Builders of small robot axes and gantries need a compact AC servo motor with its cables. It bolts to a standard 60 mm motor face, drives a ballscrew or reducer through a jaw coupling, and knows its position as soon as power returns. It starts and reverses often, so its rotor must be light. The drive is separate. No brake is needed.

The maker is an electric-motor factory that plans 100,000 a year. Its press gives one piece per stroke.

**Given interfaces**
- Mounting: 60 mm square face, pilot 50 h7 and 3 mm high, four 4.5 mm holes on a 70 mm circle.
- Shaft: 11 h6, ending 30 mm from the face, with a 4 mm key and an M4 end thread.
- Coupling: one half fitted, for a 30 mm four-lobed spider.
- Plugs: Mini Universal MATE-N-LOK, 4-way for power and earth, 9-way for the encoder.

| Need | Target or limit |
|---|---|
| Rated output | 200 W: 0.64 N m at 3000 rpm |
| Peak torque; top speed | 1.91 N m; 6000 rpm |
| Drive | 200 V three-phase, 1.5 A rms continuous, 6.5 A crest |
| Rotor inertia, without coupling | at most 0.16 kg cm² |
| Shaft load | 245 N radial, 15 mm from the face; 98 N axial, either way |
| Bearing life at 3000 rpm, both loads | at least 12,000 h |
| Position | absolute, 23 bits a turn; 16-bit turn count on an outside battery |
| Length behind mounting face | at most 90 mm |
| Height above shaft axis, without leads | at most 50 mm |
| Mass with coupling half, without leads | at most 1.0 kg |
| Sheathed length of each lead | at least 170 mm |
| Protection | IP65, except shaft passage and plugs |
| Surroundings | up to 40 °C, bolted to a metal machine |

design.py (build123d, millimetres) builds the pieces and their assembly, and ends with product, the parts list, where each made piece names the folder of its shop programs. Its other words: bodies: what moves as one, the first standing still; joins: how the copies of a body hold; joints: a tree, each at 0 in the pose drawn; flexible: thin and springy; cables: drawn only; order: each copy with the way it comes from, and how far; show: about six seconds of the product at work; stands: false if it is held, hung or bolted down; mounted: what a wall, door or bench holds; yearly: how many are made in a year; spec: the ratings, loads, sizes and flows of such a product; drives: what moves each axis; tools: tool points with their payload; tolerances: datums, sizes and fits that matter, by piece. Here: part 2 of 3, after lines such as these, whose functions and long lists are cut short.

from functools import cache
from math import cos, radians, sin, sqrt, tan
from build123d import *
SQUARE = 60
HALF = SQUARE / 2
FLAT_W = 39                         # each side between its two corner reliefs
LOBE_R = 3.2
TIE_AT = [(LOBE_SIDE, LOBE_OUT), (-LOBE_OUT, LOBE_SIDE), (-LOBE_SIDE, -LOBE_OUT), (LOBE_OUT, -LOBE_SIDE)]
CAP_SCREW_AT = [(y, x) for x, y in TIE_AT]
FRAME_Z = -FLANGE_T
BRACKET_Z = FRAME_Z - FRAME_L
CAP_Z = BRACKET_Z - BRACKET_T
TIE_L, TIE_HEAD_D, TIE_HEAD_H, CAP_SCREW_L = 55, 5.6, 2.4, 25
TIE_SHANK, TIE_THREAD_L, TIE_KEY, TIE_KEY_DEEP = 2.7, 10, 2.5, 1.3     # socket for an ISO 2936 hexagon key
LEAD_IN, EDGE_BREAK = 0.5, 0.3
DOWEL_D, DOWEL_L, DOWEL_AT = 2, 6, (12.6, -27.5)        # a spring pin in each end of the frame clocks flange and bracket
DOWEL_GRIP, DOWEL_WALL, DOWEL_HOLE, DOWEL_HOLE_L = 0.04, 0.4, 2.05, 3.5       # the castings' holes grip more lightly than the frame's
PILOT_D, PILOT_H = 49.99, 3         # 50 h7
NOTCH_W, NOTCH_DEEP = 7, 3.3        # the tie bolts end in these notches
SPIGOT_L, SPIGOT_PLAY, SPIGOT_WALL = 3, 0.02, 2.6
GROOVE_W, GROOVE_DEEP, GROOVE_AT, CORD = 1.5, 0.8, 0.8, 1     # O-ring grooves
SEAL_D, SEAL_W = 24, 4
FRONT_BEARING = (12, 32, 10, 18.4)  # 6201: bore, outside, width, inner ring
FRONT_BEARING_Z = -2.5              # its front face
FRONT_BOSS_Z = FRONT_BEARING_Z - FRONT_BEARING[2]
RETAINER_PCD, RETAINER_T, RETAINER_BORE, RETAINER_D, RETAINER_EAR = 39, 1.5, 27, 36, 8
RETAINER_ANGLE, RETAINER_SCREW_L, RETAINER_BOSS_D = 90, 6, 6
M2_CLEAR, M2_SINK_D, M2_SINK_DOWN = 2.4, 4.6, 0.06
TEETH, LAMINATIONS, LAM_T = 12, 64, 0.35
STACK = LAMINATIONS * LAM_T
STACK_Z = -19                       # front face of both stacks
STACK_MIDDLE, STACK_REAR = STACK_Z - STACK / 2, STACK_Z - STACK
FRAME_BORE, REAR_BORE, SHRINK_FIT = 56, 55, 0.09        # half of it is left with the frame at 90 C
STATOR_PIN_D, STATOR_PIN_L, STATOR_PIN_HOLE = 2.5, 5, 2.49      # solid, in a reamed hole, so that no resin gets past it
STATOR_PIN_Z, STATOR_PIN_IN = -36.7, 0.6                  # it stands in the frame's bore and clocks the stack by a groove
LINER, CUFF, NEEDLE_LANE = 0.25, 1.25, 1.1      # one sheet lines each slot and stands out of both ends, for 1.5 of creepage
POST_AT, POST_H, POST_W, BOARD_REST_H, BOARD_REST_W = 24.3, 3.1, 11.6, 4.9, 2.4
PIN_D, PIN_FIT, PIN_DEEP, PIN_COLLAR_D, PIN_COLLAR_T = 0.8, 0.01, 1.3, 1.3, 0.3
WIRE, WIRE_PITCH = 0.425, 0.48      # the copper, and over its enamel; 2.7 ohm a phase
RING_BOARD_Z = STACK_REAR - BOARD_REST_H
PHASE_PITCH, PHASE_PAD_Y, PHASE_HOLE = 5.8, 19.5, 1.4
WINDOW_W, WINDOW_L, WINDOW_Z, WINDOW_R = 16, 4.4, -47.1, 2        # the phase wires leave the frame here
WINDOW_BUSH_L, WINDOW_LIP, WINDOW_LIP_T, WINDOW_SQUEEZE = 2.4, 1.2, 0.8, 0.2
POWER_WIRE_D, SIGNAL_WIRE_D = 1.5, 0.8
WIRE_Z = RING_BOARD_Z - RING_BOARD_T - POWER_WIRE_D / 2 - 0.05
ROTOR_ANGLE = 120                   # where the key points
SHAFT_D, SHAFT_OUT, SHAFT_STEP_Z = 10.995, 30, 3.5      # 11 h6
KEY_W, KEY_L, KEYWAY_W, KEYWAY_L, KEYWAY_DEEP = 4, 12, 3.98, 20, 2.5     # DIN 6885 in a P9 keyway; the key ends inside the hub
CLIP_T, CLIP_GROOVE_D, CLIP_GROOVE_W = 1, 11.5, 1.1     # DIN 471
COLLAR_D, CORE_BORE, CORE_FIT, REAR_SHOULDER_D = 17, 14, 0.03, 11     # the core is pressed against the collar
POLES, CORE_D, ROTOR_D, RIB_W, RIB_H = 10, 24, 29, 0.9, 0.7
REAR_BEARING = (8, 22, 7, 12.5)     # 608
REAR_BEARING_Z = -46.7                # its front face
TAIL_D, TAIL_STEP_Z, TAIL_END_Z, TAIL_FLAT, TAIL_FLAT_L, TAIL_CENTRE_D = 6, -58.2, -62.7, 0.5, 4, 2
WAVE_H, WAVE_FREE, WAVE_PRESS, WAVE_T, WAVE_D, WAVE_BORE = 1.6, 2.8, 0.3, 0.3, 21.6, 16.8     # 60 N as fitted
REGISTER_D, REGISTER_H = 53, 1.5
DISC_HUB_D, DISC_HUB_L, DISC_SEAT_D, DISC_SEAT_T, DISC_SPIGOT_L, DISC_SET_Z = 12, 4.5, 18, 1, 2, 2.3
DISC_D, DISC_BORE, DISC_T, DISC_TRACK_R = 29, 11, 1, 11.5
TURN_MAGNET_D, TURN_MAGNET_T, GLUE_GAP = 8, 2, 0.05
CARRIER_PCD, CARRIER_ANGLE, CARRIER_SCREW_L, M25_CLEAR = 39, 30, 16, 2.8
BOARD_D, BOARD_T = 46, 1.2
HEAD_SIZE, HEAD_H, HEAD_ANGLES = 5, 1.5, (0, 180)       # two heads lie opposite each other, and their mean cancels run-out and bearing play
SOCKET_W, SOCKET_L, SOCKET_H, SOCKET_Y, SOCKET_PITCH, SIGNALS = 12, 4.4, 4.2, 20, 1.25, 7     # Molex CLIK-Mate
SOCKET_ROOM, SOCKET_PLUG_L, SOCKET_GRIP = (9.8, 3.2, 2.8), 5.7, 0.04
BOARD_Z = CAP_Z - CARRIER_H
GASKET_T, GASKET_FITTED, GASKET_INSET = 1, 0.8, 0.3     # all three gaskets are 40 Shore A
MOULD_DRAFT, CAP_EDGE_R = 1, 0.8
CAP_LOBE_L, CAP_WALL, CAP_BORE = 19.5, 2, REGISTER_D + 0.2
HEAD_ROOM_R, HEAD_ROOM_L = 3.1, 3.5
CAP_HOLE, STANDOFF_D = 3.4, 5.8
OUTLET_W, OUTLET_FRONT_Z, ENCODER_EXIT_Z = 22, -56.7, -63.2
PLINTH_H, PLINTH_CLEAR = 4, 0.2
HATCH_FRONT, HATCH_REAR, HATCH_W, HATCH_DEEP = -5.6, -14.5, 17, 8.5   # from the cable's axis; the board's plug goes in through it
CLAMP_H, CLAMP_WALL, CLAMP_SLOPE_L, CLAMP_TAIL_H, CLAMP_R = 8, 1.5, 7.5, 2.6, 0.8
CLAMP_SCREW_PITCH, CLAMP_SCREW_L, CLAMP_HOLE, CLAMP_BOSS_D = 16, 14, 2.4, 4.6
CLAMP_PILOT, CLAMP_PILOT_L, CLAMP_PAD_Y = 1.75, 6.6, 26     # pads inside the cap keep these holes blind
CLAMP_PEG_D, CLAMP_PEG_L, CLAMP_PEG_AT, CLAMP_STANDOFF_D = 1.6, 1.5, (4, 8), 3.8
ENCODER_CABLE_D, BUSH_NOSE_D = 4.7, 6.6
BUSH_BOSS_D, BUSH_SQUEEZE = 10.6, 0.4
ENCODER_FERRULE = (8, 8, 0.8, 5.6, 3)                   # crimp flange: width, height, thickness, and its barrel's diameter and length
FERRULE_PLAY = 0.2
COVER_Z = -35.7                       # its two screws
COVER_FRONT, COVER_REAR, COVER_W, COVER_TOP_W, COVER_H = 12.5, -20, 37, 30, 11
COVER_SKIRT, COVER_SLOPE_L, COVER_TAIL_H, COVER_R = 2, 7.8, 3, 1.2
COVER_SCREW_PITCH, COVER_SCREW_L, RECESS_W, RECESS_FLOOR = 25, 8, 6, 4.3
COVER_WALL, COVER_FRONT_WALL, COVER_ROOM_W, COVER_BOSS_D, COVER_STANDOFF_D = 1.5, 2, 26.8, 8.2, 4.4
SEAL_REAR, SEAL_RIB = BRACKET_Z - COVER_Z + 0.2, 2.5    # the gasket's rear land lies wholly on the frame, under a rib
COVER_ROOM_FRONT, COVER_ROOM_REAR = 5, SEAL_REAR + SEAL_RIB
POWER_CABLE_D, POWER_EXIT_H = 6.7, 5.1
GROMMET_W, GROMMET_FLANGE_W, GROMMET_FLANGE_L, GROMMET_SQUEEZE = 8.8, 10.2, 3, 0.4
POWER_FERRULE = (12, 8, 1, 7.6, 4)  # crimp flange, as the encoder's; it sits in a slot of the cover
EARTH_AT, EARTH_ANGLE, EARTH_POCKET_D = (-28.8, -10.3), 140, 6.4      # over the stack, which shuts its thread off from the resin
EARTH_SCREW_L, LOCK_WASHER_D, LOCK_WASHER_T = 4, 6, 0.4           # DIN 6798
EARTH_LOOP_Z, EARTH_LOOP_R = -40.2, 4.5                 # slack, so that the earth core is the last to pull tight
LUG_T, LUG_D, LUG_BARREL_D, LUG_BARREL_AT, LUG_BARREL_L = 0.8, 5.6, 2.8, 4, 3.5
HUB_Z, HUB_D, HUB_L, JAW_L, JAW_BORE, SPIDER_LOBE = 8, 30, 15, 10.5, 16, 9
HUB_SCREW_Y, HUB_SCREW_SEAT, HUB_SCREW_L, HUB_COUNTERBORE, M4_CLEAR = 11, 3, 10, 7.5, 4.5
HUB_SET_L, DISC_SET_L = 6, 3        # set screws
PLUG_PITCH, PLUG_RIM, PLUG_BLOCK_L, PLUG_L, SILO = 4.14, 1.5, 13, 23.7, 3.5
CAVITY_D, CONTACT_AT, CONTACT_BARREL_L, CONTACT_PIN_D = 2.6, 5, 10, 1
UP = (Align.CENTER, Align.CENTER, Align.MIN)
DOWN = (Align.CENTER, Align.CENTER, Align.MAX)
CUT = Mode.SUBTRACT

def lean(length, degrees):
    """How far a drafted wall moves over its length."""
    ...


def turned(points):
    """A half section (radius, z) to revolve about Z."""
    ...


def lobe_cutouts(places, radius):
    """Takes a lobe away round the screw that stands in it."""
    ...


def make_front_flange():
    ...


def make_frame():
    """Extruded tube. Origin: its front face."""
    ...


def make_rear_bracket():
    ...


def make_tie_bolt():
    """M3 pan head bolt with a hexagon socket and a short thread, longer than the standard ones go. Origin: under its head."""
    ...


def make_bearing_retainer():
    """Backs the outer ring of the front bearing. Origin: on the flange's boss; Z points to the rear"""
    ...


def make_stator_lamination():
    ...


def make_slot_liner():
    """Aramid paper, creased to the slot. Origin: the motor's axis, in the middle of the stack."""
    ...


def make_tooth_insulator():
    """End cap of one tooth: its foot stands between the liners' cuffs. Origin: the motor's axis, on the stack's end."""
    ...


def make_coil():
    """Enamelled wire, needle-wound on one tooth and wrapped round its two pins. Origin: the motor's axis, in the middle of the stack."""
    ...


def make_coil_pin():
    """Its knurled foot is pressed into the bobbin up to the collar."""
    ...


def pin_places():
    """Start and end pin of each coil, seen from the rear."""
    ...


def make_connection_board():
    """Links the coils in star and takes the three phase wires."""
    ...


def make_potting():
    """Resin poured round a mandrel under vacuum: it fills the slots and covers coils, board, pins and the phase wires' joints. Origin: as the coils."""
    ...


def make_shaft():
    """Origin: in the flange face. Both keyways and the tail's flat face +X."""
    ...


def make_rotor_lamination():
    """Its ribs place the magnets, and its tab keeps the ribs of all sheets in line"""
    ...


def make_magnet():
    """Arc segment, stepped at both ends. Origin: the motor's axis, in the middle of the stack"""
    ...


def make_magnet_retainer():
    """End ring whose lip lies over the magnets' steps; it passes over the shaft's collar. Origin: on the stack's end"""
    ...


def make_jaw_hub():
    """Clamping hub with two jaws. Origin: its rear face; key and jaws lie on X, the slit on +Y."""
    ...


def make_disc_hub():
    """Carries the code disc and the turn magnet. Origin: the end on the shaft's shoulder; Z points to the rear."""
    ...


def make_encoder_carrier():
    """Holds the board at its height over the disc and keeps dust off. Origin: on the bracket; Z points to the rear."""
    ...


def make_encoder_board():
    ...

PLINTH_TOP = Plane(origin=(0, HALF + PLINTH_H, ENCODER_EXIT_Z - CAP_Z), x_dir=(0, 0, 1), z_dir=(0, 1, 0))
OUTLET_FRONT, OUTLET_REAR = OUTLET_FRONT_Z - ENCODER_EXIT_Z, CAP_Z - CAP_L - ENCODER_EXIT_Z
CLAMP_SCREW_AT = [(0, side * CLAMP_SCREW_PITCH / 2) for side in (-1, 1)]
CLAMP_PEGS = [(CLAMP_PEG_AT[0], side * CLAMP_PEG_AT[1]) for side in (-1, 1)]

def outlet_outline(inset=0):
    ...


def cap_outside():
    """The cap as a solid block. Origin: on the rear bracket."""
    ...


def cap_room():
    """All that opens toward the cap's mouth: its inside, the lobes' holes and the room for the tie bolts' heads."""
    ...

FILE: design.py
@cache
def plinth_hollows():
    """All that opens upward in the plinth: the hatch, the crimp flange's seat and throat, screw and peg holes"""
    across, along, thick, barrel, _ = ENCODER_FERRULE
    throat = barrel + 3 * FERRULE_PLAY
    with BuildPart() as hollows:
        with BuildSketch(PLINTH_TOP):
            with Locations(((HATCH_FRONT + HATCH_REAR) / 2, 0)):
                RectangleRounded(HATCH_FRONT - HATCH_REAR, HATCH_W, CAP_EDGE_R)
            with Locations((HATCH_FRONT / 2, 0)):
                SlotCenterToCenter(-HATCH_FRONT, throat)
        extrude(amount=-HATCH_DEEP, taper=MOULD_DRAFT)
        with BuildSketch(PLINTH_TOP):
            RectangleRounded(along + FERRULE_PLAY, across + FERRULE_PLAY, LEAD_IN)
        extrude(amount=-thick)
        with Locations(PLINTH_TOP):
            with Locations(*CLAMP_SCREW_AT):
                Cylinder(CLAMP_PILOT / 2, CLAMP_PILOT_L, align=DOWN)
            with Locations(*CLAMP_PEGS):
                Cylinder(CLAMP_PEG_D / 2 + 0.1, PLINTH_H, align=DOWN)
    return hollows.part


def make_rear_cap():
    with BuildPart() as cap:
        add(cap_outside())
        with Locations(*CAP_SCREW_AT):      # they set the gasket's squeeze
            Cylinder(STANDOFF_D / 2, GASKET_FITTED, align=DOWN)
        add(cap_room(), mode=CUT)
        add(plinth_hollows(), mode=CUT)
    return cap.part


def make_cap_gasket():
    with BuildPart() as gasket:
        with BuildSketch():
            Circle(HALF - GASKET_INSET)
            for turn in (0, 90):
                Rectangle(SQUARE - GASKET_INSET, FLAT_W - 2 * LOBE_R, rotation=turn)
            Circle(REGISTER_D / 2 + 0.05, mode=CUT)
            add(lobe_cutouts(TIE_AT + CAP_SCREW_AT, HEAD_ROOM_R), mode=CUT)
        extrude(amount=GASKET_T)
    return gasket.part


def sloped_tail(rear, height, top, length, wall=0):
    """The wedge that takes the rear of an outlet cover down from its top to height."""
    drop = wall * sqrt(1 + ((top - height) / length) ** 2)
    with BuildPart() as wedge:
        with BuildSketch(Plane.XZ):
            Polygon((rear - length, 2 * height - top - drop), (rear + 2 * length, 2 * top - height - drop), (rear - length, 2 * top), align=None)
        extrude(amount=HALF, both=True)
    return wedge.part


@cache
def clamp_outside():
    """The encoder cable clamp as a solid block. Origin: on the plinth, in the cable's axis; X toward the shaft."""
    with BuildPart() as clamp:
        extrude(Pos(0, 0, GASKET_FITTED) * outlet_outline(), amount=CLAMP_H - GASKET_FITTED, taper=MOULD_DRAFT)
        add(sloped_tail(OUTLET_REAR, CLAMP_TAIL_H, CLAMP_H, CLAMP_SLOPE_L), mode=CUT)
        fillet([e for e in clamp.edges() if e.bounding_box().min.Z > CLAMP_TAIL_H / 2 and not (e.bounding_box().size.Y > OUTLET_W / 2 and abs(e.center().X - OUTLET_REAR - CLAMP_SLOPE_L) < 0.1)], CLAMP_R)
    return clamp.part


def make_cable_clamp():
    with BuildPart() as room:
        with BuildSketch(Plane.XY.offset(GASKET_FITTED)) as mouth:
            add(outlet_outline(CLAMP_WALL))
            with Locations((-CLAMP_BOSS_D / 2, 0)):
                Rectangle(OUTLET_W, OUTLET_W, align=(Align.MIN, Align.CENTER), mode=CUT)
            Circle(BUSH_BOSS_D / 2, mode=CUT)
            fillet([v for v in mouth.vertices() if abs(v.X + CLAMP_BOSS_D / 2) < 1e-4], CLAMP_R)
        extrude(amount=CLAMP_H - CLAMP_WALL - GASKET_FITTED, taper=MOULD_DRAFT)
        add(sloped_tail(OUTLET_REAR, CLAMP_TAIL_H, CLAMP_H, CLAMP_SLOPE_L, CLAMP_WALL), mode=CUT)
    with BuildPart() as clamp:
        add(clamp_outside())
        add(room.part, mode=CUT)
        Cone(BUSH_NOSE_D / 2 + lean(CLAMP_H, MOULD_DRAFT), BUSH_NOSE_D / 2, CLAMP_H, align=UP, mode=CUT)
        with Locations(*CLAMP_SCREW_AT):
            Cylinder(CLAMP_STANDOFF_D / 2, GASKET_FITTED, align=UP)     # they set the gasket's squeeze
            Hole(CLAMP_HOLE / 2)
        with Locations((0, 0, GASKET_FITTED)), Locations(*CLAMP_PEGS):
            Cylinder(CLAMP_PEG_D / 2, GASKET_FITTED + CLAMP_PEG_L, align=DOWN)
    return clamp.part


def make_encoder_grommet():
    """Its apron is the gasket over the hatch; the clamp's hole squeezes its nose onto the cable. Origin: as the clamp."""
    with BuildPart() as grommet:
        with BuildSketch():
            add(outlet_outline(GASKET_INSET))
            for places, d in ((CLAMP_SCREW_AT, CLAMP_STANDOFF_D), (CLAMP_PEGS, CLAMP_PEG_D)):
                with Locations(*places):
                    Circle(d / 2, mode=CUT)
        extrude(amount=GASKET_T)
        Cylinder((BUSH_NOSE_D + BUSH_SQUEEZE) / 2, CLAMP_H - LEAD_IN, align=UP)
        Hole(ENCODER_CABLE_D / 2)
    return grommet.part


COVER_SCREW_AT = [(0, side * COVER_SCREW_PITCH / 2) for side in (-1, 1)]


def recess_outline(width):
    with BuildSketch() as outline:
        with Locations(*[(x, y + RECESS_W * y / abs(y)) for x, y in COVER_SCREW_AT]):
            SlotCenterToCenter(2 * RECESS_W, width, rotation=90)
    return outline.sketch


@cache
def cover_outside():
    """The power outlet cover as a solid block. Origin: on the frame, between its screws; X toward the shaft."""
    with BuildPart() as cover:
        with BuildSketch(Plane.XY.offset(GASKET_FITTED)):
            with Locations(((COVER_FRONT + COVER_REAR) / 2, 0)):
                Rectangle(COVER_FRONT - COVER_REAR, COVER_W)
        extrude(amount=COVER_H - GASKET_FITTED, taper=2 * MOULD_DRAFT)
        with BuildSketch(Plane.YZ):
            with Locations((0, COVER_SKIRT)):
                Polygon((-COVER_W / 2, -COVER_SKIRT), (COVER_W / 2, -COVER_SKIRT), (COVER_W / 2, 0), (COVER_TOP_W / 2, COVER_H - COVER_SKIRT),
                        (-COVER_TOP_W / 2, COVER_H - COVER_SKIRT), (-COVER_W / 2, 0), align=None)
        extrude(amount=HALF, both=True, mode=Mode.INTERSECT)
        add(sloped_tail(COVER_REAR, COVER_TAIL_H, COVER_H, COVER_SLOPE_L), mode=CUT)
        fillet([e for e in cover.edges() if e.bounding_box().max.Z > GASKET_FITTED + 0.1], COVER_R * 2 / 3)
        with BuildSketch(Plane.XY.offset(COVER_H)):
            add(recess_outline(RECESS_W + 0.2))
        extrude(amount=RECESS_FLOOR - COVER_H, taper=MOULD_DRAFT, mode=CUT)
    return cover.part


def cover_room_faces():
    """The room for the wires, which passes between the screws' bosses, and a pocket for the earth lug on either side."""
    waist, boss = COVER_SCREW_PITCH - COVER_BOSS_D, -COVER_BOSS_D / 2
    with BuildSketch() as room:
        for front, width in ((boss, COVER_ROOM_W), (COVER_ROOM_FRONT, waist)):
            with Locations(((front + COVER_ROOM_REAR) / 2, 0)):
                Rectangle(front - COVER_ROOM_REAR, width)
        fillet(room.vertices().filter_by_position(Axis.X, COVER_ROOM_REAR - 1, 0), COVER_R)
    with BuildSketch() as pockets:
        with Locations(*[Pos(EARTH_AT[0] - COVER_Z, side * EARTH_AT[1]) * Rot(0, 0, side * EARTH_ANGLE) for side in (1, -1)]):
            Circle(EARTH_POCKET_D / 2)
            Rectangle(LUG_BARREL_AT + LUG_BARREL_L, LUG_BARREL_D + 0.8, align=(Align.MIN, Align.CENTER))
    return [*room.faces(), *pockets.faces()]


def make_power_cover():
    ceiling, wall, tail = COVER_H - COVER_WALL, COVER_FRONT - COVER_FRONT_WALL, COVER_REAR + COVER_WALL
    across, _, thick, barrel, _ = POWER_FERRULE
    slot = wall - GROMMET_FLANGE_L
    with BuildPart() as room:
        for face in cover_room_faces():
            extrude(Pos(0, 0, GASKET_FITTED) * face, amount=ceiling - GASKET_FITTED, taper=MOULD_DRAFT)
        # the grommet's pocket, the crimp flange's slot, the notch for its barrel, and a pocket in the tail
        for front, rear, width in ((wall, slot - thick / 2, GROMMET_FLANGE_W), (slot + FERRULE_PLAY, slot - thick - FERRULE_PLAY, across + 2 * FERRULE_PLAY),
                                   (slot, 0, barrel + 2 * FERRULE_PLAY), (SEAL_REAR, tail, COVER_TOP_W - COVER_WALL)):
            with BuildSketch(Plane.XY.offset(GASKET_FITTED)):
                with Locations(((front + rear) / 2, 0)):
                    Rectangle(front - rear, width)
            extrude(amount=ceiling - GASKET_FITTED, taper=MOULD_DRAFT)
        add(sloped_tail(COVER_REAR, COVER_TAIL_H, COVER_H, COVER_SLOPE_L, COVER_WALL), mode=CUT)
    with BuildPart() as cover:
        add(cover_outside())
        add(room.part, mode=CUT)
        with BuildSketch(Plane.YZ.offset(wall - 1)):
            with Locations((0, POWER_EXIT_H)):
                Circle(GROMMET_W / 2)
                Polygon((-GROMMET_W / 2, 0), (-GROMMET_W / 2 - 0.1, -POWER_EXIT_H), (GROMMET_W / 2 + 0.1, -POWER_EXIT_H), (GROMMET_W / 2, 0), align=None)
        extrude(amount=2 * COVER_FRONT_WALL, mode=CUT)
        with Locations(*COVER_SCREW_AT):
            Cylinder(COVER_STANDOFF_D / 2, GASKET_FITTED, align=UP)     # they set the gasket's squeeze
            Hole(M25_CLEAR / 2)
    return cover.part


def make_cover_gasket():
    """It also runs under the grommet"""
    front = COVER_FRONT - GASKET_INSET
    with BuildPart() as gasket:
        with BuildSketch():
            with Locations(((front + SEAL_REAR) / 2, 0)):
                RectangleRounded(front - SEAL_REAR, COVER_W - 2 * GASKET_INSET, COVER_R)
            add(cover_room_faces(), mode=CUT)
            with Locations(*COVER_SCREW_AT):
                Circle(COVER_STANDOFF_D / 2, mode=CUT)
        extrude(amount=GASKET_T)
    return gasket.part


def make_power_grommet():
    """Its neck fills the notch in the cover, which squeezes it onto the lead. Origin: in the cable's axis, behind the wall."""
    low, high = GASKET_FITTED - POWER_EXIT_H, COVER_H - COVER_WALL - POWER_EXIT_H + GROMMET_SQUEEZE
    with BuildPart() as grommet:
        with BuildSketch():
            Circle(GROMMET_W / 2 + GROMMET_SQUEEZE / 2)
            Rectangle(GROMMET_W + GROMMET_SQUEEZE, GROMMET_W, align=(Align.CENTER, Align.MAX))
            with Locations((0, low)):
                Rectangle(GROMMET_FLANGE_W, GROMMET_W, align=(Align.CENTER, Align.MAX), mode=CUT)
        extrude(amount=COVER_FRONT_WALL - LEAD_IN)
        with BuildSketch():
            with Locations((0, (low + high) / 2)):
                RectangleRounded(GROMMET_FLANGE_W, high - low, LEAD_IN)
        extrude(amount=-GROMMET_FLANGE_L)
        Hole(POWER_CABLE_D / 2)
    return grommet.part


def make_window_grommet():
    """Keeps the phase wires off the edge of the frame's window. Origin: on the frame, in the window's middle"""
    with BuildPart() as grommet:
        for ends, height in ((WINDOW_SQUEEZE / 2, -WINDOW_BUSH_L), (WINDOW_LIP, WINDOW_LIP_T)):
            with BuildSketch():
                RectangleRounded(WINDOW_L + WINDOW_SQUEEZE, WINDOW_W + 2 * ends, WINDOW_R + WINDOW_SQUEEZE / 2)
            extrude(amount=height)
        with Locations((WIRE_Z - WINDOW_Z, 0)), GridLocations(0, PHASE_PITCH, 1, 3):
            Hole(POWER_WIRE_D / 2)
    return grommet.part


# ================================================================ bought parts
def pan_screw(d, length, head_d, head_h, point=None):
    """Cross-recessed pan head screw. Origin: under its head."""
    tip = point or (d * 0.38, d * 0.12)
    with BuildPart() as screw:
        with BuildSketch(Plane.XZ):
            with BuildLine():
                Polyline((head_d * 0.28, head_h), (0, head_h), (0, -length), (tip[0], -length), (d / 2, tip[1] - length), (d / 2, 0), (head_d / 2, 0), (head_d / 2, head_h * 0.45))
                RadiusArc((head_d / 2, head_h * 0.45), (head_d * 0.28, head_h), -head_h * 0.7)
            make_face()
        revolve(axis=Axis.Z)
        for plane in (Plane.XZ, Plane.YZ):
            with BuildSketch(plane):
                Polygon((-head_d * 0.26, head_h), (-d * 0.1, head_h * 0.3), (d * 0.1, head_h * 0.3), (head_d * 0.26, head_h), align=None)
            extrude(amount=d * 0.11, both=True, mode=CUT)
    return screw.part


def socket_screw(section, top, key, deep):
    with BuildPart() as screw:
        revolve(turned(section), Axis.Z)
        with BuildSketch(Plane.XY.offset(top)):
            RegularPolygon(key / 2, 6, major_radius=False)
        extrude(amount=-deep, mode=CUT)
    return screw.part


def set_screw(d, length, key):
    return socket_screw([(0, 0), (d / 2, 0), (d / 2, d * 0.12 - length), (d * 0.38, -length), (0, -length)], 0, key, d / 2)


def make_cap_screw():
    return pan_screw(3, CAP_SCREW_L, 5.6, 2.4)


def make_cover_screw():
    return pan_screw(2.5, COVER_SCREW_L, 5, 2.1)


def make_carrier_screw():
    return pan_screw(2.5, CARRIER_SCREW_L, 5, 2.1)


def make_earth_screw():
    return pan_screw(3, EARTH_SCREW_L, 5.6, 2.4)


def make_clamp_screw():
    return pan_screw(2.2, CLAMP_SCREW_L, 4.2, 1.8, point=(0.2, 1.8))


def make_retainer_screw():
    return socket_screw([(0, 0), (2.24, 0), (1, -1.24), (1, 0.2 - RETAINER_SCREW_L), (0.8, -RETAINER_SCREW_L), (0, -RETAINER_SCREW_L)], 0, 1.3, 0.8)


def make_hub_screw():
    return socket_screw([(0, 4), (3.15, 4), (3.5, 3.6), (3.5, 0), (2, 0), (2, LEAD_IN - HUB_SCREW_L), (1.55, -HUB_SCREW_L), (0, -HUB_SCREW_L)], 4, 3, 2.2)


def make_hub_set_screw():
    return set_screw(3, HUB_SET_L, 1.5)


def make_disc_set_screw():
    return set_screw(2.5, DISC_SET_L, 1.3)


def bearing_ring(bearing, outer):
    """The outer ring is drawn with its seals and its row of balls, which runs in the inner ring's groove."""
    bore, outside, width, inner_ring = bearing
    r, big = (inner_ring / 2 + 0.1, outside / 2) if outer else (bore / 2, inner_ring / 2)
    with BuildPart() as ring:
        if outer:
            seal = (r + big) / 2 + 1
            revolve(turned([(r, 0.3), (seal, 0.3), (seal, 0), (big - 0.3, 0), (big, 0.3), (big, width - 0.3), (big - 0.3, width), (seal, width), (seal, width - 0.3), (r, width - 0.3)]), Axis.Z)
        else:
            revolve(turned([(r + 0.3, 0), (big, 0), (big, width), (r + 0.3, width), (r, width - 0.3), (r, 0.3)]), Axis.Z)
        with Locations((0, 0, width / 2)):
            Torus((bore + outside) / 4, (outside - bore) * 0.145 + (0 if outer else 0.02), mode=Mode.ADD if outer else CUT)
    return ring.part


def make_front_bearing_outer():
    return bearing_ring(FRONT_BEARING, True)


def make_front_bearing_inner():
    return bearing_ring(FRONT_BEARING, False)


def make_rear_bearing_outer():
    return bearing_ring(REAR_BEARING, True)


def make_rear_bearing_inner():
    return bearing_ring(REAR_BEARING, False)


def make_wave_spring():
    """Three waves about z = 0, drawn a little into the bearing and the bracket; it is WAVE_FREE high when free"""
    def wave(d):
        return Edge.make_spline([Vector(d / 2 * cos(radians(a)), d / 2 * sin(radians(a)), (WAVE_H + WAVE_PRESS - WAVE_T) / 2 * cos(radians(3 * a)) - WAVE_T / 2) for a in range(0, 360, 10)], periodic=True)

    with BuildPart() as spring:
        add(Solid.extrude(Face.make_surface_from_curves(wave(WAVE_BORE), wave(WAVE_D)), (0, 0, WAVE_T)))
    return spring.part


def make_circlip():
    with BuildPart() as clip:
        with BuildSketch():
            with Locations((-0.4, 0)):
                Circle(CLIP_GROOVE_D / 2 + 1.4)
            with GridLocations(0, 3.6, 1, 2), Locations((CLIP_GROOVE_D / 2 + 1.3, 0)):
                Circle(1.6)
                Circle(0.75, mode=CUT)
            Circle(CLIP_GROOVE_D / 2, mode=CUT)
            Rectangle(COLLAR_D, 1, align=(Align.MIN, Align.CENTER), mode=CUT)
        extrude(amount=CLIP_T)
    return clip.part


def make_oil_seal():
    """Its lip is drawn into the shaft; the open side (z = 0 is the closed one) faces the oil outside."""
    lip, r = FRONT_BEARING[0] / 2 - 0.15, SEAL_D / 2 + 0.05
    with BuildPart() as seal:
        revolve(turned([(lip + 0.6, 0), (r - 0.4, 0), (r, 0.4), (r, SEAL_W), (r - 1.4, SEAL_W), (r - 1.4, 1.2), (lip + 2, 1.2), (lip + 2, 3.6), (lip + 0.8, 3.6), (lip, 2.8), (lip + 0.6, 1.4)]), Axis.Z)
    return seal.part


def o_ring(bore):
    with BuildPart() as ring:
        Torus((bore - CORD) / 2, CORD / 2)
    return ring.part


def make_front_o_ring():
    return o_ring(FRAME_BORE)


def make_rear_o_ring():
    return o_ring(REAR_BORE)


def make_dowel():
    """Slotted spring pin, 0.3 larger when free; drawn a little into its hole."""
    r, lead = (DOWEL_D + DOWEL_GRIP) / 2, DOWEL_WALL / 2
    with BuildPart() as pin:
        revolve(turned([(r - DOWEL_WALL, 0), (r - lead, 0), (r, 2 * lead), (r, DOWEL_L - 2 * lead), (r - lead, DOWEL_L), (r - DOWEL_WALL, DOWEL_L)]), Axis.Z)
        Box(DOWEL_D, lead, DOWEL_L, align=(Align.MIN, Align.CENTER, Align.MIN), mode=CUT)
    return pin.part


def make_stator_pin():
    with BuildPart() as pin:
        Cylinder(STATOR_PIN_D / 2, STATOR_PIN_L, align=UP)
        chamfer(pin.edges().filter_by(GeomType.CIRCLE), STATOR_PIN_D / 10)
    return pin.part


def make_key():
    with BuildPart() as key:
        with BuildSketch():
            SlotOverall(KEY_L, KEY_W)
        extrude(amount=KEY_W)
        chamfer(key.edges().filter_by(Plane.XY), 0.2)
    return key.part


def make_code_disc():
    with BuildPart() as disc:
        Cylinder(DISC_D / 2, DISC_T, align=UP)
        Hole(DISC_BORE / 2)
    return disc.part


def make_turn_magnet():
    with BuildPart() as magnet:
        Cylinder(TURN_MAGNET_D / 2, TURN_MAGNET_T, align=UP)
        chamfer(magnet.edges().filter_by(GeomType.CIRCLE), 0.15)
    return magnet.part


def make_optical_head():
    """Lamp and photodiode array under two windows."""
    with BuildPart() as head:
        Box(HEAD_SIZE, HEAD_SIZE, HEAD_H, align=DOWN)
        with Locations((0, 0, -HEAD_H)), GridLocations(0, HEAD_SIZE / 2.2, 1, 2):
            Box(HEAD_SIZE * 0.7, HEAD_SIZE / 3, 0.2, align=UP, mode=CUT)
    return head.part


def make_board_socket():
    """Side entry, its mouth at y = 0."""
    with BuildPart() as socket:
        Box(SOCKET_W, SOCKET_L, SOCKET_H, align=(Align.CENTER, Align.MAX, Align.MIN))
        with Locations((0, 0, SOCKET_H / 2)):
            Box(*SOCKET_ROOM, align=(Align.CENTER, Align.MAX, Align.CENTER), mode=CUT)
            Box(SOCKET_W / 4, SOCKET_ROOM[1], SOCKET_H, align=(Align.CENTER, Align.MAX, Align.MIN), mode=CUT)
    return socket.part


def make_board_plug():
    """Keyed by its latch; its nose at y = 0."""
    with BuildPart() as plug:
        Box(SOCKET_ROOM[0] + SOCKET_GRIP, SOCKET_PLUG_L, SOCKET_ROOM[2], align=(Align.CENTER, Align.MIN, Align.CENTER))
        Box(SOCKET_W / 4 - 0.2, SOCKET_PLUG_L, SOCKET_H / 2, align=(Align.CENTER, Align.MIN, Align.MIN))
        with BuildSketch(Plane.XZ.offset(-SOCKET_PLUG_L)):
            with GridLocations(SOCKET_PITCH, 0, SIGNALS, 1):
                Rectangle(SIGNAL_WIRE_D + 0.1, SIGNAL_WIRE_D + 0.4)
        extrude(amount=1, mode=CUT)
    return plug.part


def make_earth_lug():
    with BuildPart() as lug:
        with BuildSketch():
            Circle(LUG_D / 2)
            Rectangle(LUG_BARREL_AT + LUG_BARREL_L, LUG_BARREL_D - 1, align=(Align.MIN, Align.CENTER))
            Circle(3.2 / 2, mode=CUT)
        extrude(amount=LUG_T)
        with BuildSketch(Plane.YZ.offset(LUG_BARREL_AT)):
            with Locations((0, LUG_BARREL_D / 2 + 0.1)):
                Circle(LUG_BARREL_D / 2)
                Circle(POWER_WIRE_D / 2 + 0.05, mode=CUT)
        extrude(amount=LUG_BARREL_L)
    return lug.part


def make_lock_washer():
    """Pressed flat; under the lug, its teeth bite into the frame."""
    with BuildPart() as washer:
        with BuildSketch():
            Circle(LOCK_WASHER_D / 2)
            Circle(3.2 / 2, mode=CUT)
            with PolarLocations(LOCK_WASHER_D / 2, 9):
                Rectangle(1.4, 0.3, mode=CUT)
        extrude(amount=LOCK_WASHER_T)
    return washer.part


def ferrule(sizes, cable_d):
    """Its barrel is crimped on the jacket, and its flange takes pull, push and twist. Origin: the flange's outer face."""
    across, high, thick, barrel, length = sizes
    with BuildPart() as ring:
        with BuildSketch():
            RectangleRounded(across, high, 2 * LEAD_IN)
        extrude(amount=-thick)
        Cylinder(barrel / 2, thick + length, align=DOWN)
        Hole(cable_d / 2)
    return ring.part


def make_power_ferrule():
    return ferrule(POWER_FERRULE, POWER_CABLE_D)


def make_encoder_ferrule():
    return ferrule(ENCODER_FERRULE, ENCODER_CABLE_D)


def plug_ways(across):
    """Where the ways of a square plug lie, in the order of their numbers."""
    return [((column - (across - 1) / 2) * PLUG_PITCH, ((across - 1) / 2 - row) * PLUG_PITCH) for row in range(across) for column in range(across)]


def plug_housing(across):
    """Origin: the middle of the face where the wires go in; the latch is on +Y."""
    side = across * PLUG_PITCH + PLUG_RIM
    with BuildPart() as plug:
        with BuildSketch():
            RectangleRounded(side, side, 0.5)
        extrude(amount=PLUG_BLOCK_L)
        with BuildSketch():
            RectangleRounded(side + 1.6, side, 0.5)
        extrude(amount=1.2)
        for k, way in enumerate(plug_ways(across)):
            with BuildSketch(Plane.XY.offset(PLUG_BLOCK_L)) as silo:
                with Locations(way):
                    Rectangle(SILO, SILO)
                if k % 2 == 0:      # the keying
                    chamfer(silo.vertices().group_by(Axis.Y)[0], 0.9)
            extrude(amount=PLUG_L - PLUG_BLOCK_L)
        with BuildSketch(Plane.YZ):
            with Locations((side / 2, 0)):
                Polygon((0, 8.5), (1.2, 8.5), (1.6, 1), (2.8, 1), (2.8, 3), (2.2, 4), (2.2, 17), (1.4, 18.5), (0.5, 17), (0.5, 16), (1.2, 16), (1.2, 10.5), (0, 10.5), align=None)
        extrude(amount=2, both=True)
        with Locations(*plug_ways(across)):
            Hole(CAVITY_D / 2)
    return plug.part


def crimp_pin(wire):
    r, pin, end = CAVITY_D / 2, CONTACT_PIN_D / 2, PLUG_L - CONTACT_AT - 1
    with BuildPart() as contact:
        revolve(turned([(0, 2), (wire / 2 + 0.05, 2), (wire / 2 + 0.05, 0), (r, 0), (r, CONTACT_BARREL_L), (pin, CONTACT_BARREL_L + 1), (pin, end - 0.6), (0.2, end), (0, end)]), Axis.Z)
    return contact.part


def make_power_plug():
    return plug_housing(2)


def make_encoder_plug():
    return plug_housing(3)


def make_power_pin():
    return crimp_pin(POWER_WIRE_D)


def make_signal_pin():
    return crimp_pin(SIGNAL_WIRE_D)


# ================================================================ places
MOTOR = Plane(origin=(0, 0, HALF), x_dir=(0, 1, 0), z_dir=(1, 0, 0)).location
ROTOR = MOTOR * Rot(0, 0, ROTOR_ANGLE)
REARWARD, SIDEWAYS = Rot(0, 180, 0), Rot(0, 90, 0)


def fixed(z, x=0, y=0):
    return MOTOR * Pos(x, y, z)


def turning(z, x=0, y=0):
    return ROTOR * Pos(x, y, z)


def around(count, start=0):
    return [Rot(0, 0, start + k * 360 / count) for k in range(count)]


RETAINER = fixed(FRONT_BOSS_Z) * REARWARD
WINDING = fixed(STACK_MIDDLE) * REARWARD
RING_BOARD = fixed(RING_BOARD_Z) * REARWARD
BOARD = fixed(BOARD_Z) * REARWARD
BOARD_PLUG = BOARD * Pos(0, SOCKET_Y - SOCKET_ROOM[1], BOARD_T + SOCKET_H / 2)
DISC_HUB = turning(TAIL_STEP_Z) * REARWARD
COVER = Pos(COVER_Z, 0, SQUARE)
POWER_EXIT = fixed(COVER_Z + COVER_FRONT - COVER_FRONT_WALL, 0, HALF + POWER_EXIT_H)
CLAMP = Pos(ENCODER_EXIT_Z, 0, SQUARE + PLINTH_H)
EARTH = Pos(*EARTH_AT, SQUARE) * Rot(0, 0, EARTH_ANGLE)
POWER_PLUG = Pos(43, 156, 51) * Rot(0, 0, 38) * Rot(-90, 0, 0) * Rot(0, 0, 35)
ENCODER_PLUG = Pos(104.5, 148, 9.6) * Rot(0, 0, -38) * Rot(-90, 0, 0) * Rot(0, 0, -110)
SIGNAL_WAYS = (1, 2, 3, 4, 5, 7, 8)

if __name__ == "__main__":
    stator_lamination, rotor_lamination, insulator, coil, coil_pin = make_stator_lamination(), make_rotor_lamination(), make_tooth_insulator(), make_coil(), make_coil_pin()
    slot_liner, dowel, optical_head = make_slot_liner(), make_dowel(), make_optical_head()
    magnet, magnet_retainer, power_pin, signal_pin = make_magnet(), make_magnet_retainer(), make_power_pin(), make_signal_pin()
    tie_bolt, cap_screw, cover_screw, clamp_screw = make_tie_bolt(), make_cap_screw(), make_cover_screw(), make_clamp_screw()
    retainer_screw, carrier_screw = make_retainer_screw(), make_carrier_screw()
    disc_z = DISC_HUB_L + DISC_SEAT_T
    assembly = Compound(children=[
        fixed(FRAME_Z) * make_frame(),  # Frame-1
        *[fixed(z - DOWEL_L / 2, *DOWEL_AT) * dowel for z in (FRAME_Z, BRACKET_Z)],  # Dowel
        Pos(STATOR_PIN_Z, 0, HALF + FRAME_BORE / 2 - STATOR_PIN_IN) * make_stator_pin(),  # Stator pin-1
        fixed(0) * make_front_flange(),  # Front flange-1
        fixed(BRACKET_Z) * make_rear_bracket(),  # Rear bracket-1
        *[fixed(CAP_Z, x, y) * REARWARD * tie_bolt for x, y in TIE_AT],  # Tie bolt
        fixed(FRAME_Z - GROOVE_AT - GROOVE_W / 2) * make_front_o_ring(),  # Front O-ring-1
        fixed(BRACKET_Z + GROOVE_AT + GROOVE_W / 2) * make_rear_o_ring(),  # Rear O-ring-1
        fixed(PILOT_H - SEAL_W) * make_oil_seal(),  # Oil seal-1
        fixed(FRONT_BOSS_Z) * make_front_bearing_outer(),  # Front bearing outer-1
        turning(FRONT_BOSS_Z) * make_front_bearing_inner(),  # Front bearing inner-1
        RETAINER * make_bearing_retainer(),  # Bearing retainer-1
        *[RETAINER * turn * Pos(RETAINER_PCD / 2, 0, RETAINER_T - M2_SINK_DOWN) * retainer_screw for turn in around(3, RETAINER_ANGLE)],  # Retainer screw

        fixed(REAR_BEARING_Z - REAR_BEARING[2]) * make_rear_bearing_outer(),  # Rear bearing outer-1
        turning(REAR_BEARING_Z - REAR_BEARING[2]) * make_rear_bearing_inner(),  # Rear bearing inner-1
        fixed(REAR_BEARING_Z - REAR_BEARING[2] - WAVE_H / 2) * make_wave_spring(),  # Wave spring-1
        *[fixed(STACK_REAR + k * LAM_T) * stator_lamination for k in range(LAMINATIONS)],  # Stator lamination
        *[WINDING * turn * slot_liner for turn in around(TEETH)],  # Slot liner
        *[WINDING * turn * end * Pos(0, 0, STACK / 2) * insulator for end in (Rot(0, 0, 0), Rot(180, 0, 0)) for turn in around(TEETH)],  # Tooth insulator
        *[WINDING * turn * coil for turn in around(TEETH)],  # Coil
        *[WINDING * Pos(0, 0, STACK / 2 + POST_H - PIN_DEEP) * place * coil_pin for place in pin_places()],  # Coil pin
        RING_BOARD * make_connection_board(),  # Connection board-1
        WINDING * make_potting(),  # Potting-1
        turning(0) * make_shaft(),  # Shaft-1
        *[turning(STACK_Z - (k + 1) * LAM_T) * rotor_lamination for k in range(LAMINATIONS)],  # Rotor lamination
        *[turning(STACK_MIDDLE) * turn * magnet for turn in around(POLES)],  # Magnet
        turning(STACK_Z) * magnet_retainer,  # Magnet retainer-1
        turning(STACK_REAR) * REARWARD * magnet_retainer,  # Magnet retainer-2
        turning(FRONT_BEARING_Z) * make_circlip(),  # Circlip-1
        turning(SHAFT_OUT - KEYWAY_L + KEY_L / 2, SHAFT_D / 2 - KEYWAY_DEEP) * SIDEWAYS * make_key(),  # Key-1
        turning(HUB_Z) * make_jaw_hub(),  # Jaw hub-1
        turning(HUB_Z + HUB_L / 2, HUB_SCREW_SEAT, HUB_SCREW_Y) * SIDEWAYS * make_hub_screw(),  # Hub screw-1
        turning(HUB_Z + HUB_L / 2, SHAFT_D / 2 - KEYWAY_DEEP + KEY_W + HUB_SET_L) * SIDEWAYS * make_hub_set_screw(),  # Hub set screw-1
        DISC_HUB * make_disc_hub(),  # Disc hub-1
        turning(TAIL_STEP_Z - DISC_SET_Z, TAIL_D / 2 - TAIL_FLAT + DISC_SET_L) * SIDEWAYS * make_disc_set_screw(),  # Disc set screw-1
        DISC_HUB * Pos(0, 0, disc_z) * make_code_disc(),  # Code disc-1
        DISC_HUB * Pos(0, 0, disc_z + DISC_SPIGOT_L - TURN_MAGNET_T) * make_turn_magnet(),  # Turn magnet-1
        fixed(CAP_Z) * REARWARD * make_encoder_carrier(),  # Encoder carrier-1
        BOARD * make_encoder_board(),  # Encoder board-1
        *[BOARD * Rot(0, 0, angle) * Pos(0, -DISC_TRACK_R) * optical_head for angle in HEAD_ANGLES],  # Optical head
        BOARD * Pos(0, SOCKET_Y, BOARD_T) * make_board_socket(),  # Board socket-1
        BOARD_PLUG * make_board_plug(),  # Board plug-1
        *[BOARD * turn * Pos(CARRIER_PCD / 2, 0, BOARD_T) * carrier_screw for turn in around(3, CARRIER_ANGLE)],  # Carrier screw
        fixed(CAP_Z - GASKET_T) * make_cap_gasket(),  # Cap gasket-1
        fixed(CAP_Z) * make_rear_cap(),  # Rear cap-1
        *[fixed(CAP_Z - CAP_LOBE_L, x, y) * REARWARD * cap_screw for x, y in CAP_SCREW_AT],  # Cap screw
        CLAMP * make_encoder_grommet(),  # Encoder grommet-1
        CLAMP * make_encoder_ferrule(),  # Encoder ferrule-1
        CLAMP * make_cable_clamp(),  # Cable clamp-1
        *[CLAMP * Pos(x, y, CLAMP_H) * clamp_screw for x, y in CLAMP_SCREW_AT],  # Clamp screw
        Pos(WINDOW_Z, 0, SQUARE) * make_window_grommet(),  # Window grommet-1
        COVER * make_cover_gasket(),  # Cover gasket-1
        EARTH * make_lock_washer(),  # Lock washer-1
        EARTH * Pos(0, 0, LOCK_WASHER_T) * make_earth_lug(),  # Earth lug-1
        EARTH * Pos(0, 0, LUG_T + LOCK_WASHER_T) * make_earth_screw(),  # Earth screw-1
        POWER_EXIT * make_power_grommet(),  # Power grommet-1
        POWER_EXIT * Pos(0, 0, -GROMMET_FLANGE_L) * make_power_ferrule(),  # Power ferrule-1
        COVER * make_power_cover(),  # Power cover-1
        *[COVER * Pos(x, y, RECESS_FLOOR) * cover_screw for x, y in COVER_SCREW_AT],  # Cover screw
        POWER_PLUG * make_power_plug(),  # Power plug-1
        *[POWER_PLUG * Pos(x, y, CONTACT_AT) * power_pin for x, y in plug_ways(2)],  # Power pin
        ENCODER_PLUG * make_encoder_plug(),  # Encoder plug-1
        *[ENCODER_PLUG * Pos(*plug_ways(3)[way - 1], CONTACT_AT) * signal_pin for way in SIGNAL_WAYS],  # Signal pin
    ])


# ================================================================ leads
def point(place, x=0, y=0, z=0):
    return [round(v, 2) for v in (place * Pos(x, y, z)).position]


def way(place, x=0, y=0, z=1):
    return [round(v, 3) for v in (place * Pos(x, y, z)).position - place.position]


def headed(points, first, last):
    """Each point of a lead with the way it runs there."""
    at = [Vector(*p) for p in points]
    ways = [Vector(*first), *((b - a).normalized() + (c - b).normalized() for a, b, c in zip(at, at[1:], at[2:])), Vector(*last)]
    return [(list(p), [round(v, 3) for v in w.normalized()]) for p, w in zip(points, ways)]


def cable(d, finish, through):
    return {"d": d, "finish": finish, "through": [["stator", p, w] for p, w in through]}


def beside(stop, across, up):
    """A wire's place in the end of a jacket."""
    at, ahead = Vector(*stop[0]), Vector(*stop[1])
    side = Vector(0, 0, 1).cross(ahead).normalized()
    return [round(v, 2) for v in at + side * across + ahead.cross(side) * up], stop[1]


EXIT_H, FORWARD, UPWARD = SQUARE + POWER_EXIT_H, [1, 0, 0], [0, 0, 1]
POWER_END, ENCODER_END = -GROMMET_FLANGE_L - POWER_FERRULE[2] - POWER_FERRULE[4], -ENCODER_FERRULE[2] - ENCODER_FERRULE[4]     # where the jackets end
POWER_RUN = headed([point(POWER_EXIT, z=POWER_END), (COVER_Z + COVER_FRONT, 0, EXIT_H), (-11, 0, EXIT_H), (2, 3.5, 65), (15, 11.5, 65), (28.5, 22.5, 65), (42, 37.5, 64), (54, 55, 63),
                    (61, 72.5, 62), (66.5, 91.5, 60), (69.5, 106, 58), (67.5, 121.5, 56), (61, 135, 54), (56, 142.5, 53)], FORWARD, (-0.6, 0.8, -0.1))
ENCODER_RUN = [(point(CLAMP, z=ENCODER_END), UPWARD), *headed([point(CLAMP, z=CLAMP_H), (-57.7, 0.3, 83), (-46.7, 5, 87), (-34.5, 12, 86), (-24, 23.5, 82), (-14.5, 37.5, 76), (-6, 55.5, 68), (3, 73, 60),
                                                                   (16, 88.5, 52), (35, 100.5, 43), (61, 115.5, 31), (78.5, 125, 23), (93.5, 132.5, 16.5)], UPWARD, (0.8, 0.5, -0.35))]
SHRINK_TUBES = [cable(8, "#3c4449 rubber", POWER_RUN[-3:-1]), cable(5.5, "#343c42 rubber", ENCODER_RUN[-3:])]
CORE = 0.95                         # a core's offset in the power sleeve
PHASES = [("red", 1, 1, 1), ("white", 0, -1, -1), ("black", -1, -1, 1)]       # colour, pad, place in the sleeve
POWER_WIRES = [cable(POWER_WIRE_D, colour + " plastic", [([WIRE_Z, pad * PHASE_PITCH, HALF + PHASE_PAD_Y], UPWARD), ([WIRE_Z, pad * PHASE_PITCH, SQUARE + WINDOW_LIP_T], UPWARD),
                                                         ([WIRE_Z + 6, pad * (PHASE_PITCH - 2), EXIT_H + up * CORE], [1, -0.3 * pad, 0]), beside(POWER_RUN[0], across * CORE, up * CORE)])
               for colour, pad, across, up in PHASES]
LUG_AXIS = LOCK_WASHER_T + LUG_BARREL_D / 2 + 0.1
EARTH_LOOP = [Pos(EARTH_LOOP_Z, 0, SQUARE + LUG_AXIS) * Rot(0, 0, angle) for angle in (270, 180, 90)]
POWER_WIRES += [cable(POWER_WIRE_D, "#9ab83a plastic", [*[(point(EARTH, LUG_BARREL_AT + along, 0, LUG_AXIS), way(EARTH, 1, 0, 0)) for along in (LEAD_IN, LUG_BARREL_L)],
                                                        *[(point(place, EARTH_LOOP_R), way(place, 0, -1, 0)) for place in EARTH_LOOP], beside(POWER_RUN[0], CORE, -CORE)])]
POWER_WIRES += [cable(POWER_WIRE_D, colour + " plastic", [beside(POWER_RUN[-1], -x * 0.46, -y * 0.46), (point(POWER_PLUG, x, y), way(POWER_PLUG)), (point(POWER_PLUG, x, y, CONTACT_AT + 1.5), way(POWER_PLUG))])
                for colour, (x, y) in zip(("red", "white", "black", "#9ab83a"), plug_ways(2))]
SIGNAL_COLOURS = ("red", "pink", "#9ab83a", "light blue", "violet", "white", "black")
BUNDLE = [(1.1 * cos(radians(a)), 1.1 * sin(radians(a))) for a in (90, 150, 30)] + [(0, 0)] + [(1.1 * cos(radians(a)), 1.1 * sin(radians(a))) for a in (-30, -150, -90)]
# a service loop lies in the hatch: the plug goes in and out with the clamp lifted aside
SERVICE_LOOP = [(-12.5, -5, UPWARD), (-10.2, -1.6, FORWARD), (-7.8, -5, [0.2, 0, -1]), (-3.5, -8.6, FORWARD)]
SIGNAL_WIRES = [cable(SIGNAL_WIRE_D, colour + " plastic", [*[(point(BOARD_PLUG, (k - SIGNALS // 2) * SOCKET_PITCH, SOCKET_PLUG_L + out), UPWARD) for out in (-0.8, 0.8)],
                                                           *[(point(CLAMP, along, (SIGNALS // 2 - k) * (SIGNAL_WIRE_D + 0.1), z), ahead) for along, z, ahead in SERVICE_LOOP],
                                                           (point(CLAMP, *place, ENCODER_END), UPWARD)])
                for k, (colour, place) in enumerate(zip(SIGNAL_COLOURS, BUNDLE))]
SIGNAL_WIRES += [cable(SIGNAL_WIRE_D, colour + " plastic", [beside(ENCODER_RUN[-1], *place), (point(ENCODER_PLUG, *plug_ways(3)[n - 1]), way(ENCODER_PLUG)),
                                                            (point(ENCODER_PLUG, *plug_ways(3)[n - 1], CONTACT_AT + 1.5), way(ENCODER_PLUG))])
                 for colour, place, n in zip(SIGNAL_COLOURS, BUNDLE, SIGNAL_WAYS)]


# ================================================================ product
def copies(piece, count, first=1):
    return [f"{piece}-{k}" for k in range(first, first + count)]


def put(names, direction=None, travel=None, **more):
    step = {"put": [names] if isinstance(names, str) else names, **more}
    return {**step, "from": list(direction), "travel": travel} if direction else step


def made(folder, material, finish):
    return {"folder": folder, "material": material, "finish": finish}


def band(d, z, size):
    """The limits of a round face, on its size as drawn."""
    return {"at": [-d / 2, 0, z], "size": size}


def spigot_bands(bore, face, way):
    """Both lands of a spigot are g6: they centre the rotor in the stator."""
    return [band(bore - SPIGOT_PLAY, face + way * z, [-0.009, 0.01]) for z in (GROOVE_AT / 2, (GROOVE_AT + GROOVE_W + SPIGOT_L - EDGE_BREAK) / 2)]


FRONT, REAR, ABOVE, BELOW = (1, 0, 0), (-1, 0, 0), (0, 0, 1), (0, 0, -1)
KEY_WAY = way(ROTOR, 1, 0, 0)
BLACK, BRIGHT, CAST, TURNED = "#2f3840 plastic", "zinc steel", "aluminium", "aluminium"
STATOR_SHEETS, ROTOR_SHEETS = copies("Stator lamination", LAMINATIONS), copies("Rotor lamination", LAMINATIONS)
INSULATORS, COILS, PINS, MAGNETS = copies("Tooth insulator", 2 * TEETH), copies("Coil", TEETH), copies("Coil pin", 2 * TEETH), copies("Magnet", POLES)
LINERS, DOWELS, HEADS = copies("Slot liner", TEETH), copies("Dowel", 2), copies("Optical head", len(HEAD_ANGLES))
POWER_PLUG_NAME = "Mini Universal MATE-N-LOK plug, 4 ways, 600 V 9 A, with crimp pins"
ENCODER_PLUG_NAME = "Mini Universal MATE-N-LOK plug, 9 ways, with gold crimp pins"

product = {
    "name": "200 W AC servo motor with flying leads and jaw hub",
    "yearly": 100000,
    "pieces": {
        "Frame": made("frame", "aluminium 6063-T6", TURNED),
        "Front flange": {**made("front_flange", "aluminium A380", CAST),
                         "threads": [{"male": False, "d": 3, "pitch": 0.5, "from": [x, y, FRAME_Z], "to": [x, y, -NOTCH_DEEP]} for x, y in TIE_AT]},
        "Rear bracket": made("rear_bracket", "aluminium A380", CAST),
        "Tie bolt": {**made("tie_bolt", "bolt steel 23MnB4", "#6a7076 steel"), "threads": [{"male": True, "d": 3, "pitch": 0.5, "from": [0, 0, TIE_THREAD_L - TIE_L], "to": [0, 0, -TIE_L]}]},
        "Bearing retainer": made("bearing_retainer", "steel DC01", BRIGHT),
        "Stator lamination": made("stator_lamination", "electrical steel M270-35A", "steel"),
        "Tooth insulator": made("tooth_insulator", "PPS-GF40", "black plastic"),
        "Coil pin": made("coil_pin", "brass C260", "tin"),
        "Connection board": made("connection_board", "FR4", "green plastic"),
        "Shaft": made("shaft", "steel C45", "steel"),
        "Rotor lamination": made("rotor_lamination", "electrical steel M270-35A", "steel"),
        "Magnet retainer": made("magnet_retainer", "PPS-GF40", "#b9a57e plastic"),
        "Jaw hub": made("jaw_hub", "aluminium 6061-T6", TURNED),
        "Disc hub": made("disc_hub", "aluminium 6061-T6", TURNED),
        "Encoder carrier": made("encoder_carrier", "PPS-GF40", "black plastic"),
        "Encoder board": made("encoder_board", "FR4", "green plastic"),
        "Rear cap": made("rear_cap", "PBT-GF30 V0", BLACK),
        "Cable clamp": made("cable_clamp", "PBT-GF30 V0", BLACK),
        "Power cover": made("power_cover", "PBT-GF30 V0", "#394146 plastic"),
        "Cap gasket": made("cap_gasket", "rubber NBR", "black rubber"),
        "Cover gasket": made("cover_gasket", "rubber NBR", "black rubber"),
        "Encoder grommet": made("encoder_grommet", "rubber NBR", "black rubber"),
        "Power grommet": made("power_grommet", "rubber NBR", "black rubber"),
        "Window grommet": made("window_grommet", "silicone", "#b5482f rubber"),
        "Slot liner": {"bought": f"creased slot liner, aramid paper IEC 60819-3-3, {LINER} thick, class H", "material": "aramid paper", "finish": "#efe6c8 plastic", "grams": 0.17, "flexible": True},
        "Coil": {"bought": f"solderable enamelled copper wire {WIRE} mm, IEC 60317-51 class 180 grade 2, 5.5 m off the spool", "material": "copper", "finish": "copper", "grams": 7, "flexible": True},
        "Potting": {"bought": "epoxy potting resin, class F, poured under vacuum", "material": "epoxy resin", "finish": "#8a5a22 plastic", "grams": 20},
        "Magnet": {"bought": "NdFeB arc magnet N48SH, R14.5 x R12 x 25.2, stepped ends, nickel plated", "material": "NdFeB", "finish": "nickel", "grams": 3.3},
        "Turn magnet": {"bought": f"NdFeB disc magnet N35SH, {TURN_MAGNET_D} x {TURN_MAGNET_T}, magnetised across its diameter", "material": "NdFeB", "finish": "nickel", "grams": 0.75},
        "Code disc": {"bought": "reflective glass code disc 29 x 11 x 1, chromium absolute and incremental tracks", "material": "glass", "finish": "chrome", "grams": 1.4},
        "Optical head": {"bought": "reflective absolute encoder sensor with LED, 23 bit, 3.3 V, to 105 C, QFN32 5 x 5", "material": "epoxy resin", "finish": "black plastic", "grams": 0.1},
        "Board socket": {"bought": "Molex CLIK-Mate 502386-0770 socket, 7 ways, 50 V 1 A, to 105 C", "material": "PA6", "finish": "#e9e4d2 plastic", "grams": 0.3},
        "Board plug": {"bought": "Molex CLIK-Mate 502380-0700 plug with crimp contacts, 7 ways", "material": "PBT-GF30", "finish": "white plastic", "grams": 0.2},
        # both bearings are the sealed kind (2RS), greased for life; their names give only the size
        "Front bearing outer": {"bought": "BEARING 6201"},
        "Front bearing inner": {"bought": "BEARING 6201"},
        "Rear bearing outer": {"bought": "BEARING 608"},
        "Rear bearing inner": {"bought": "BEARING 608"},
        "Wave spring": {"bought": f"bearing preload wave spring for a 22 mm bore, {WAVE_T} thick, free height {WAVE_FREE}, 60 N at {WAVE_H}", "material": "spring steel", "finish": "blackened steel", "grams": 0.35, "flexible": True},
        "Circlip": {"bought": "circlip DIN 471 12 x 1", "material": "spring steel", "finish": "blackened steel", "grams": 0.5, "flexible": True},
        "Oil seal": {"bought": "rotary shaft seal TC 12 x 24 x 4 NBR", "material": "rubber NBR", "finish": "black rubber", "grams": 2.5},
        "Front O-ring": {"bought": f"ORING {FRAME_BORE - 2 * CORD}x{CORD}"},
        "Rear O-ring": {"bought": f"ORING {REAR_BORE - 2 * CORD}x{CORD}"},
        "Key": {"bought": f"parallel key DIN 6885 A {KEY_W} x {KEY_W} x {KEY_L}", "material": "steel C45", "finish": "steel", "grams": 1.4},
        "Dowel": {"bought": f"slotted spring pin ISO 8752 {DOWEL_D} x {DOWEL_L}", "material": "spring steel", "finish": "blackened steel", "grams": 0.09},
        "Stator pin": {"bought": f"ISO2338 {STATOR_PIN_D}x{STATOR_PIN_L}"},
        # machine screws, set screws and tie bolts go in with thread-locking compound, but the earth screw dry; it has no piece
        "Cap screw": {"bought": f"ISO7045 M3x{CAP_SCREW_L}", "finish": "blackened steel"},
        "Cover screw": {"bought": f"ISO7045 M2.5x{COVER_SCREW_L}", "finish": "blackened steel"},
        "Clamp screw": {"bought": f"TAPPING 2.2x{CLAMP_SCREW_L}", "finish": BRIGHT},
        "Carrier screw": {"bought": f"ISO7045 M2.5x{CARRIER_SCREW_L}"},
        "Retainer screw": {"bought": f"ISO10642 M2x{RETAINER_SCREW_L}"},
        "Earth screw": {"bought": f"ISO7045 M3x{EARTH_SCREW_L}"},
        "Lock washer": {"bought": "serrated lock washer DIN 6798 A 3.2", "material": "spring steel", "finish": BRIGHT, "grams": 0.06},
        "Power ferrule": {"bought": "crimp flange 12 x 8 for a 6.7 mm cable, tinned brass", "material": "brass C260", "finish": "tin", "grams": 0.85},
        "Encoder ferrule": {"bought": "crimp flange 8 x 8 for a 4.7 mm shielded cable, tinned brass", "material": "brass C260", "finish": "tin", "grams": 0.5},
        "Hub screw": {"bought": f"ISO4762 M4x{HUB_SCREW_L}", "finish": "blackened steel"},
        "Hub set screw": {"bought": f"ISO4026 M3x{HUB_SET_L}", "finish": BRIGHT},
        "Disc set screw": {"bought": f"ISO4026 M2.5x{DISC_SET_L}"},
        "Earth lug": {"bought": "ring terminal M3 for 0.75 mm2, tinned copper", "material": "copper", "finish": "tin", "grams": 0.3},
        "Power plug": {"bought": POWER_PLUG_NAME, "material": "PA6 V0", "finish": "#f1eedd plastic", "grams": 1.6},
        "Power pin": {"bought": POWER_PLUG_NAME, "material": "brass C260", "finish": "tin", "grams": 0.2},
        "Encoder plug": {"bought": ENCODER_PLUG_NAME, "material": "PA6 V0", "finish": "#f1eedd plastic", "grams": 3},
        "Signal pin": {"bought": ENCODER_PLUG_NAME, "material": "brass C260", "finish": "gold", "grams": 0.2},
    },
    "bodies": {
        "stator": ["Frame-1"],
        "rotor": ["Shaft-1", *ROTOR_SHEETS, *MAGNETS, *copies("Magnet retainer", 2), "Front bearing inner-1", "Rear bearing inner-1", "Circlip-1", "Key-1",
                  "Jaw hub-1", "Hub screw-1", "Hub set screw-1", "Disc hub-1", "Disc set screw-1", "Code disc-1", "Turn magnet-1"],
    },
    "joins": [
        # the sheets are self-bonding: each pack is stacked in line as it leaves the die, and baked under load; that has no step
        *[[a, b, "glue"] for sheets in (STATOR_SHEETS, ROTOR_SHEETS) for a, b in zip(sheets, sheets[1:])],
        *[[sheet, "Frame-1", "press"] for sheet in STATOR_SHEETS],      # the hot frame is shrunk over the stack
        *[[sheet, "Shaft-1", "press"] for sheet in ROTOR_SHEETS],
        *[[pin, "Frame-1", "press"] for pin in [*DOWELS, "Stator pin-1"]],
        # liners and insulators are only pushed in; the coils hold them, and then the potting bonds them
        *[[liner, STATOR_SHEETS[0], "glue"] for liner in LINERS],
        *[[insulator, STATOR_SHEETS[0 if k < TEETH else -1], "glue"] for k, insulator in enumerate(INSULATORS)],
        *[[pin, INSULATORS[k // 2], "press"] for k, pin in enumerate(PINS)],
        *[[pin, COILS[k // 2], "solder"] for k, pin in enumerate(PINS)],
        *[[pin, "Connection board-1", "solder"] for pin in PINS],
        ["Potting-1", "Frame-1", "glue"],       # it also bonds to stack, coils and board
        # the magnets, north and south outward by turns, are bonded along the core as well as into both end rings
        *[[magnet, ring, "glue"] for magnet in MAGNETS for ring in copies("Magnet retainer", 2)],
        ["Magnet retainer-1", ROTOR_SHEETS[0], "glue"],
        ["Magnet retainer-2", ROTOR_SHEETS[-1], "glue"],
        *[[part, "Shaft-1", "press"] for part in ("Front bearing inner-1", "Rear bearing inner-1", "Key-1")],
        ["Front bearing outer-1", "Front flange-1", "glue"],        # retaining compound
        ["Circlip-1", "Shaft-1", "snap"],
        ["Oil seal-1", "Front flange-1", "press"],
        ["Window grommet-1", "Frame-1", "press"],
        ["Jaw hub-1", "Shaft-1", "clamp"],
        ["Code disc-1", "Disc hub-1", "glue"],
        ["Turn magnet-1", "Disc hub-1", "glue"],
        *[[head, "Encoder board-1", "solder"] for head in HEADS],
        ["Board socket-1", "Encoder board-1", "solder"],
        ["Board plug-1", "Board socket-1", "press"],        # its contacts grip, and a latch holds it in
    ],
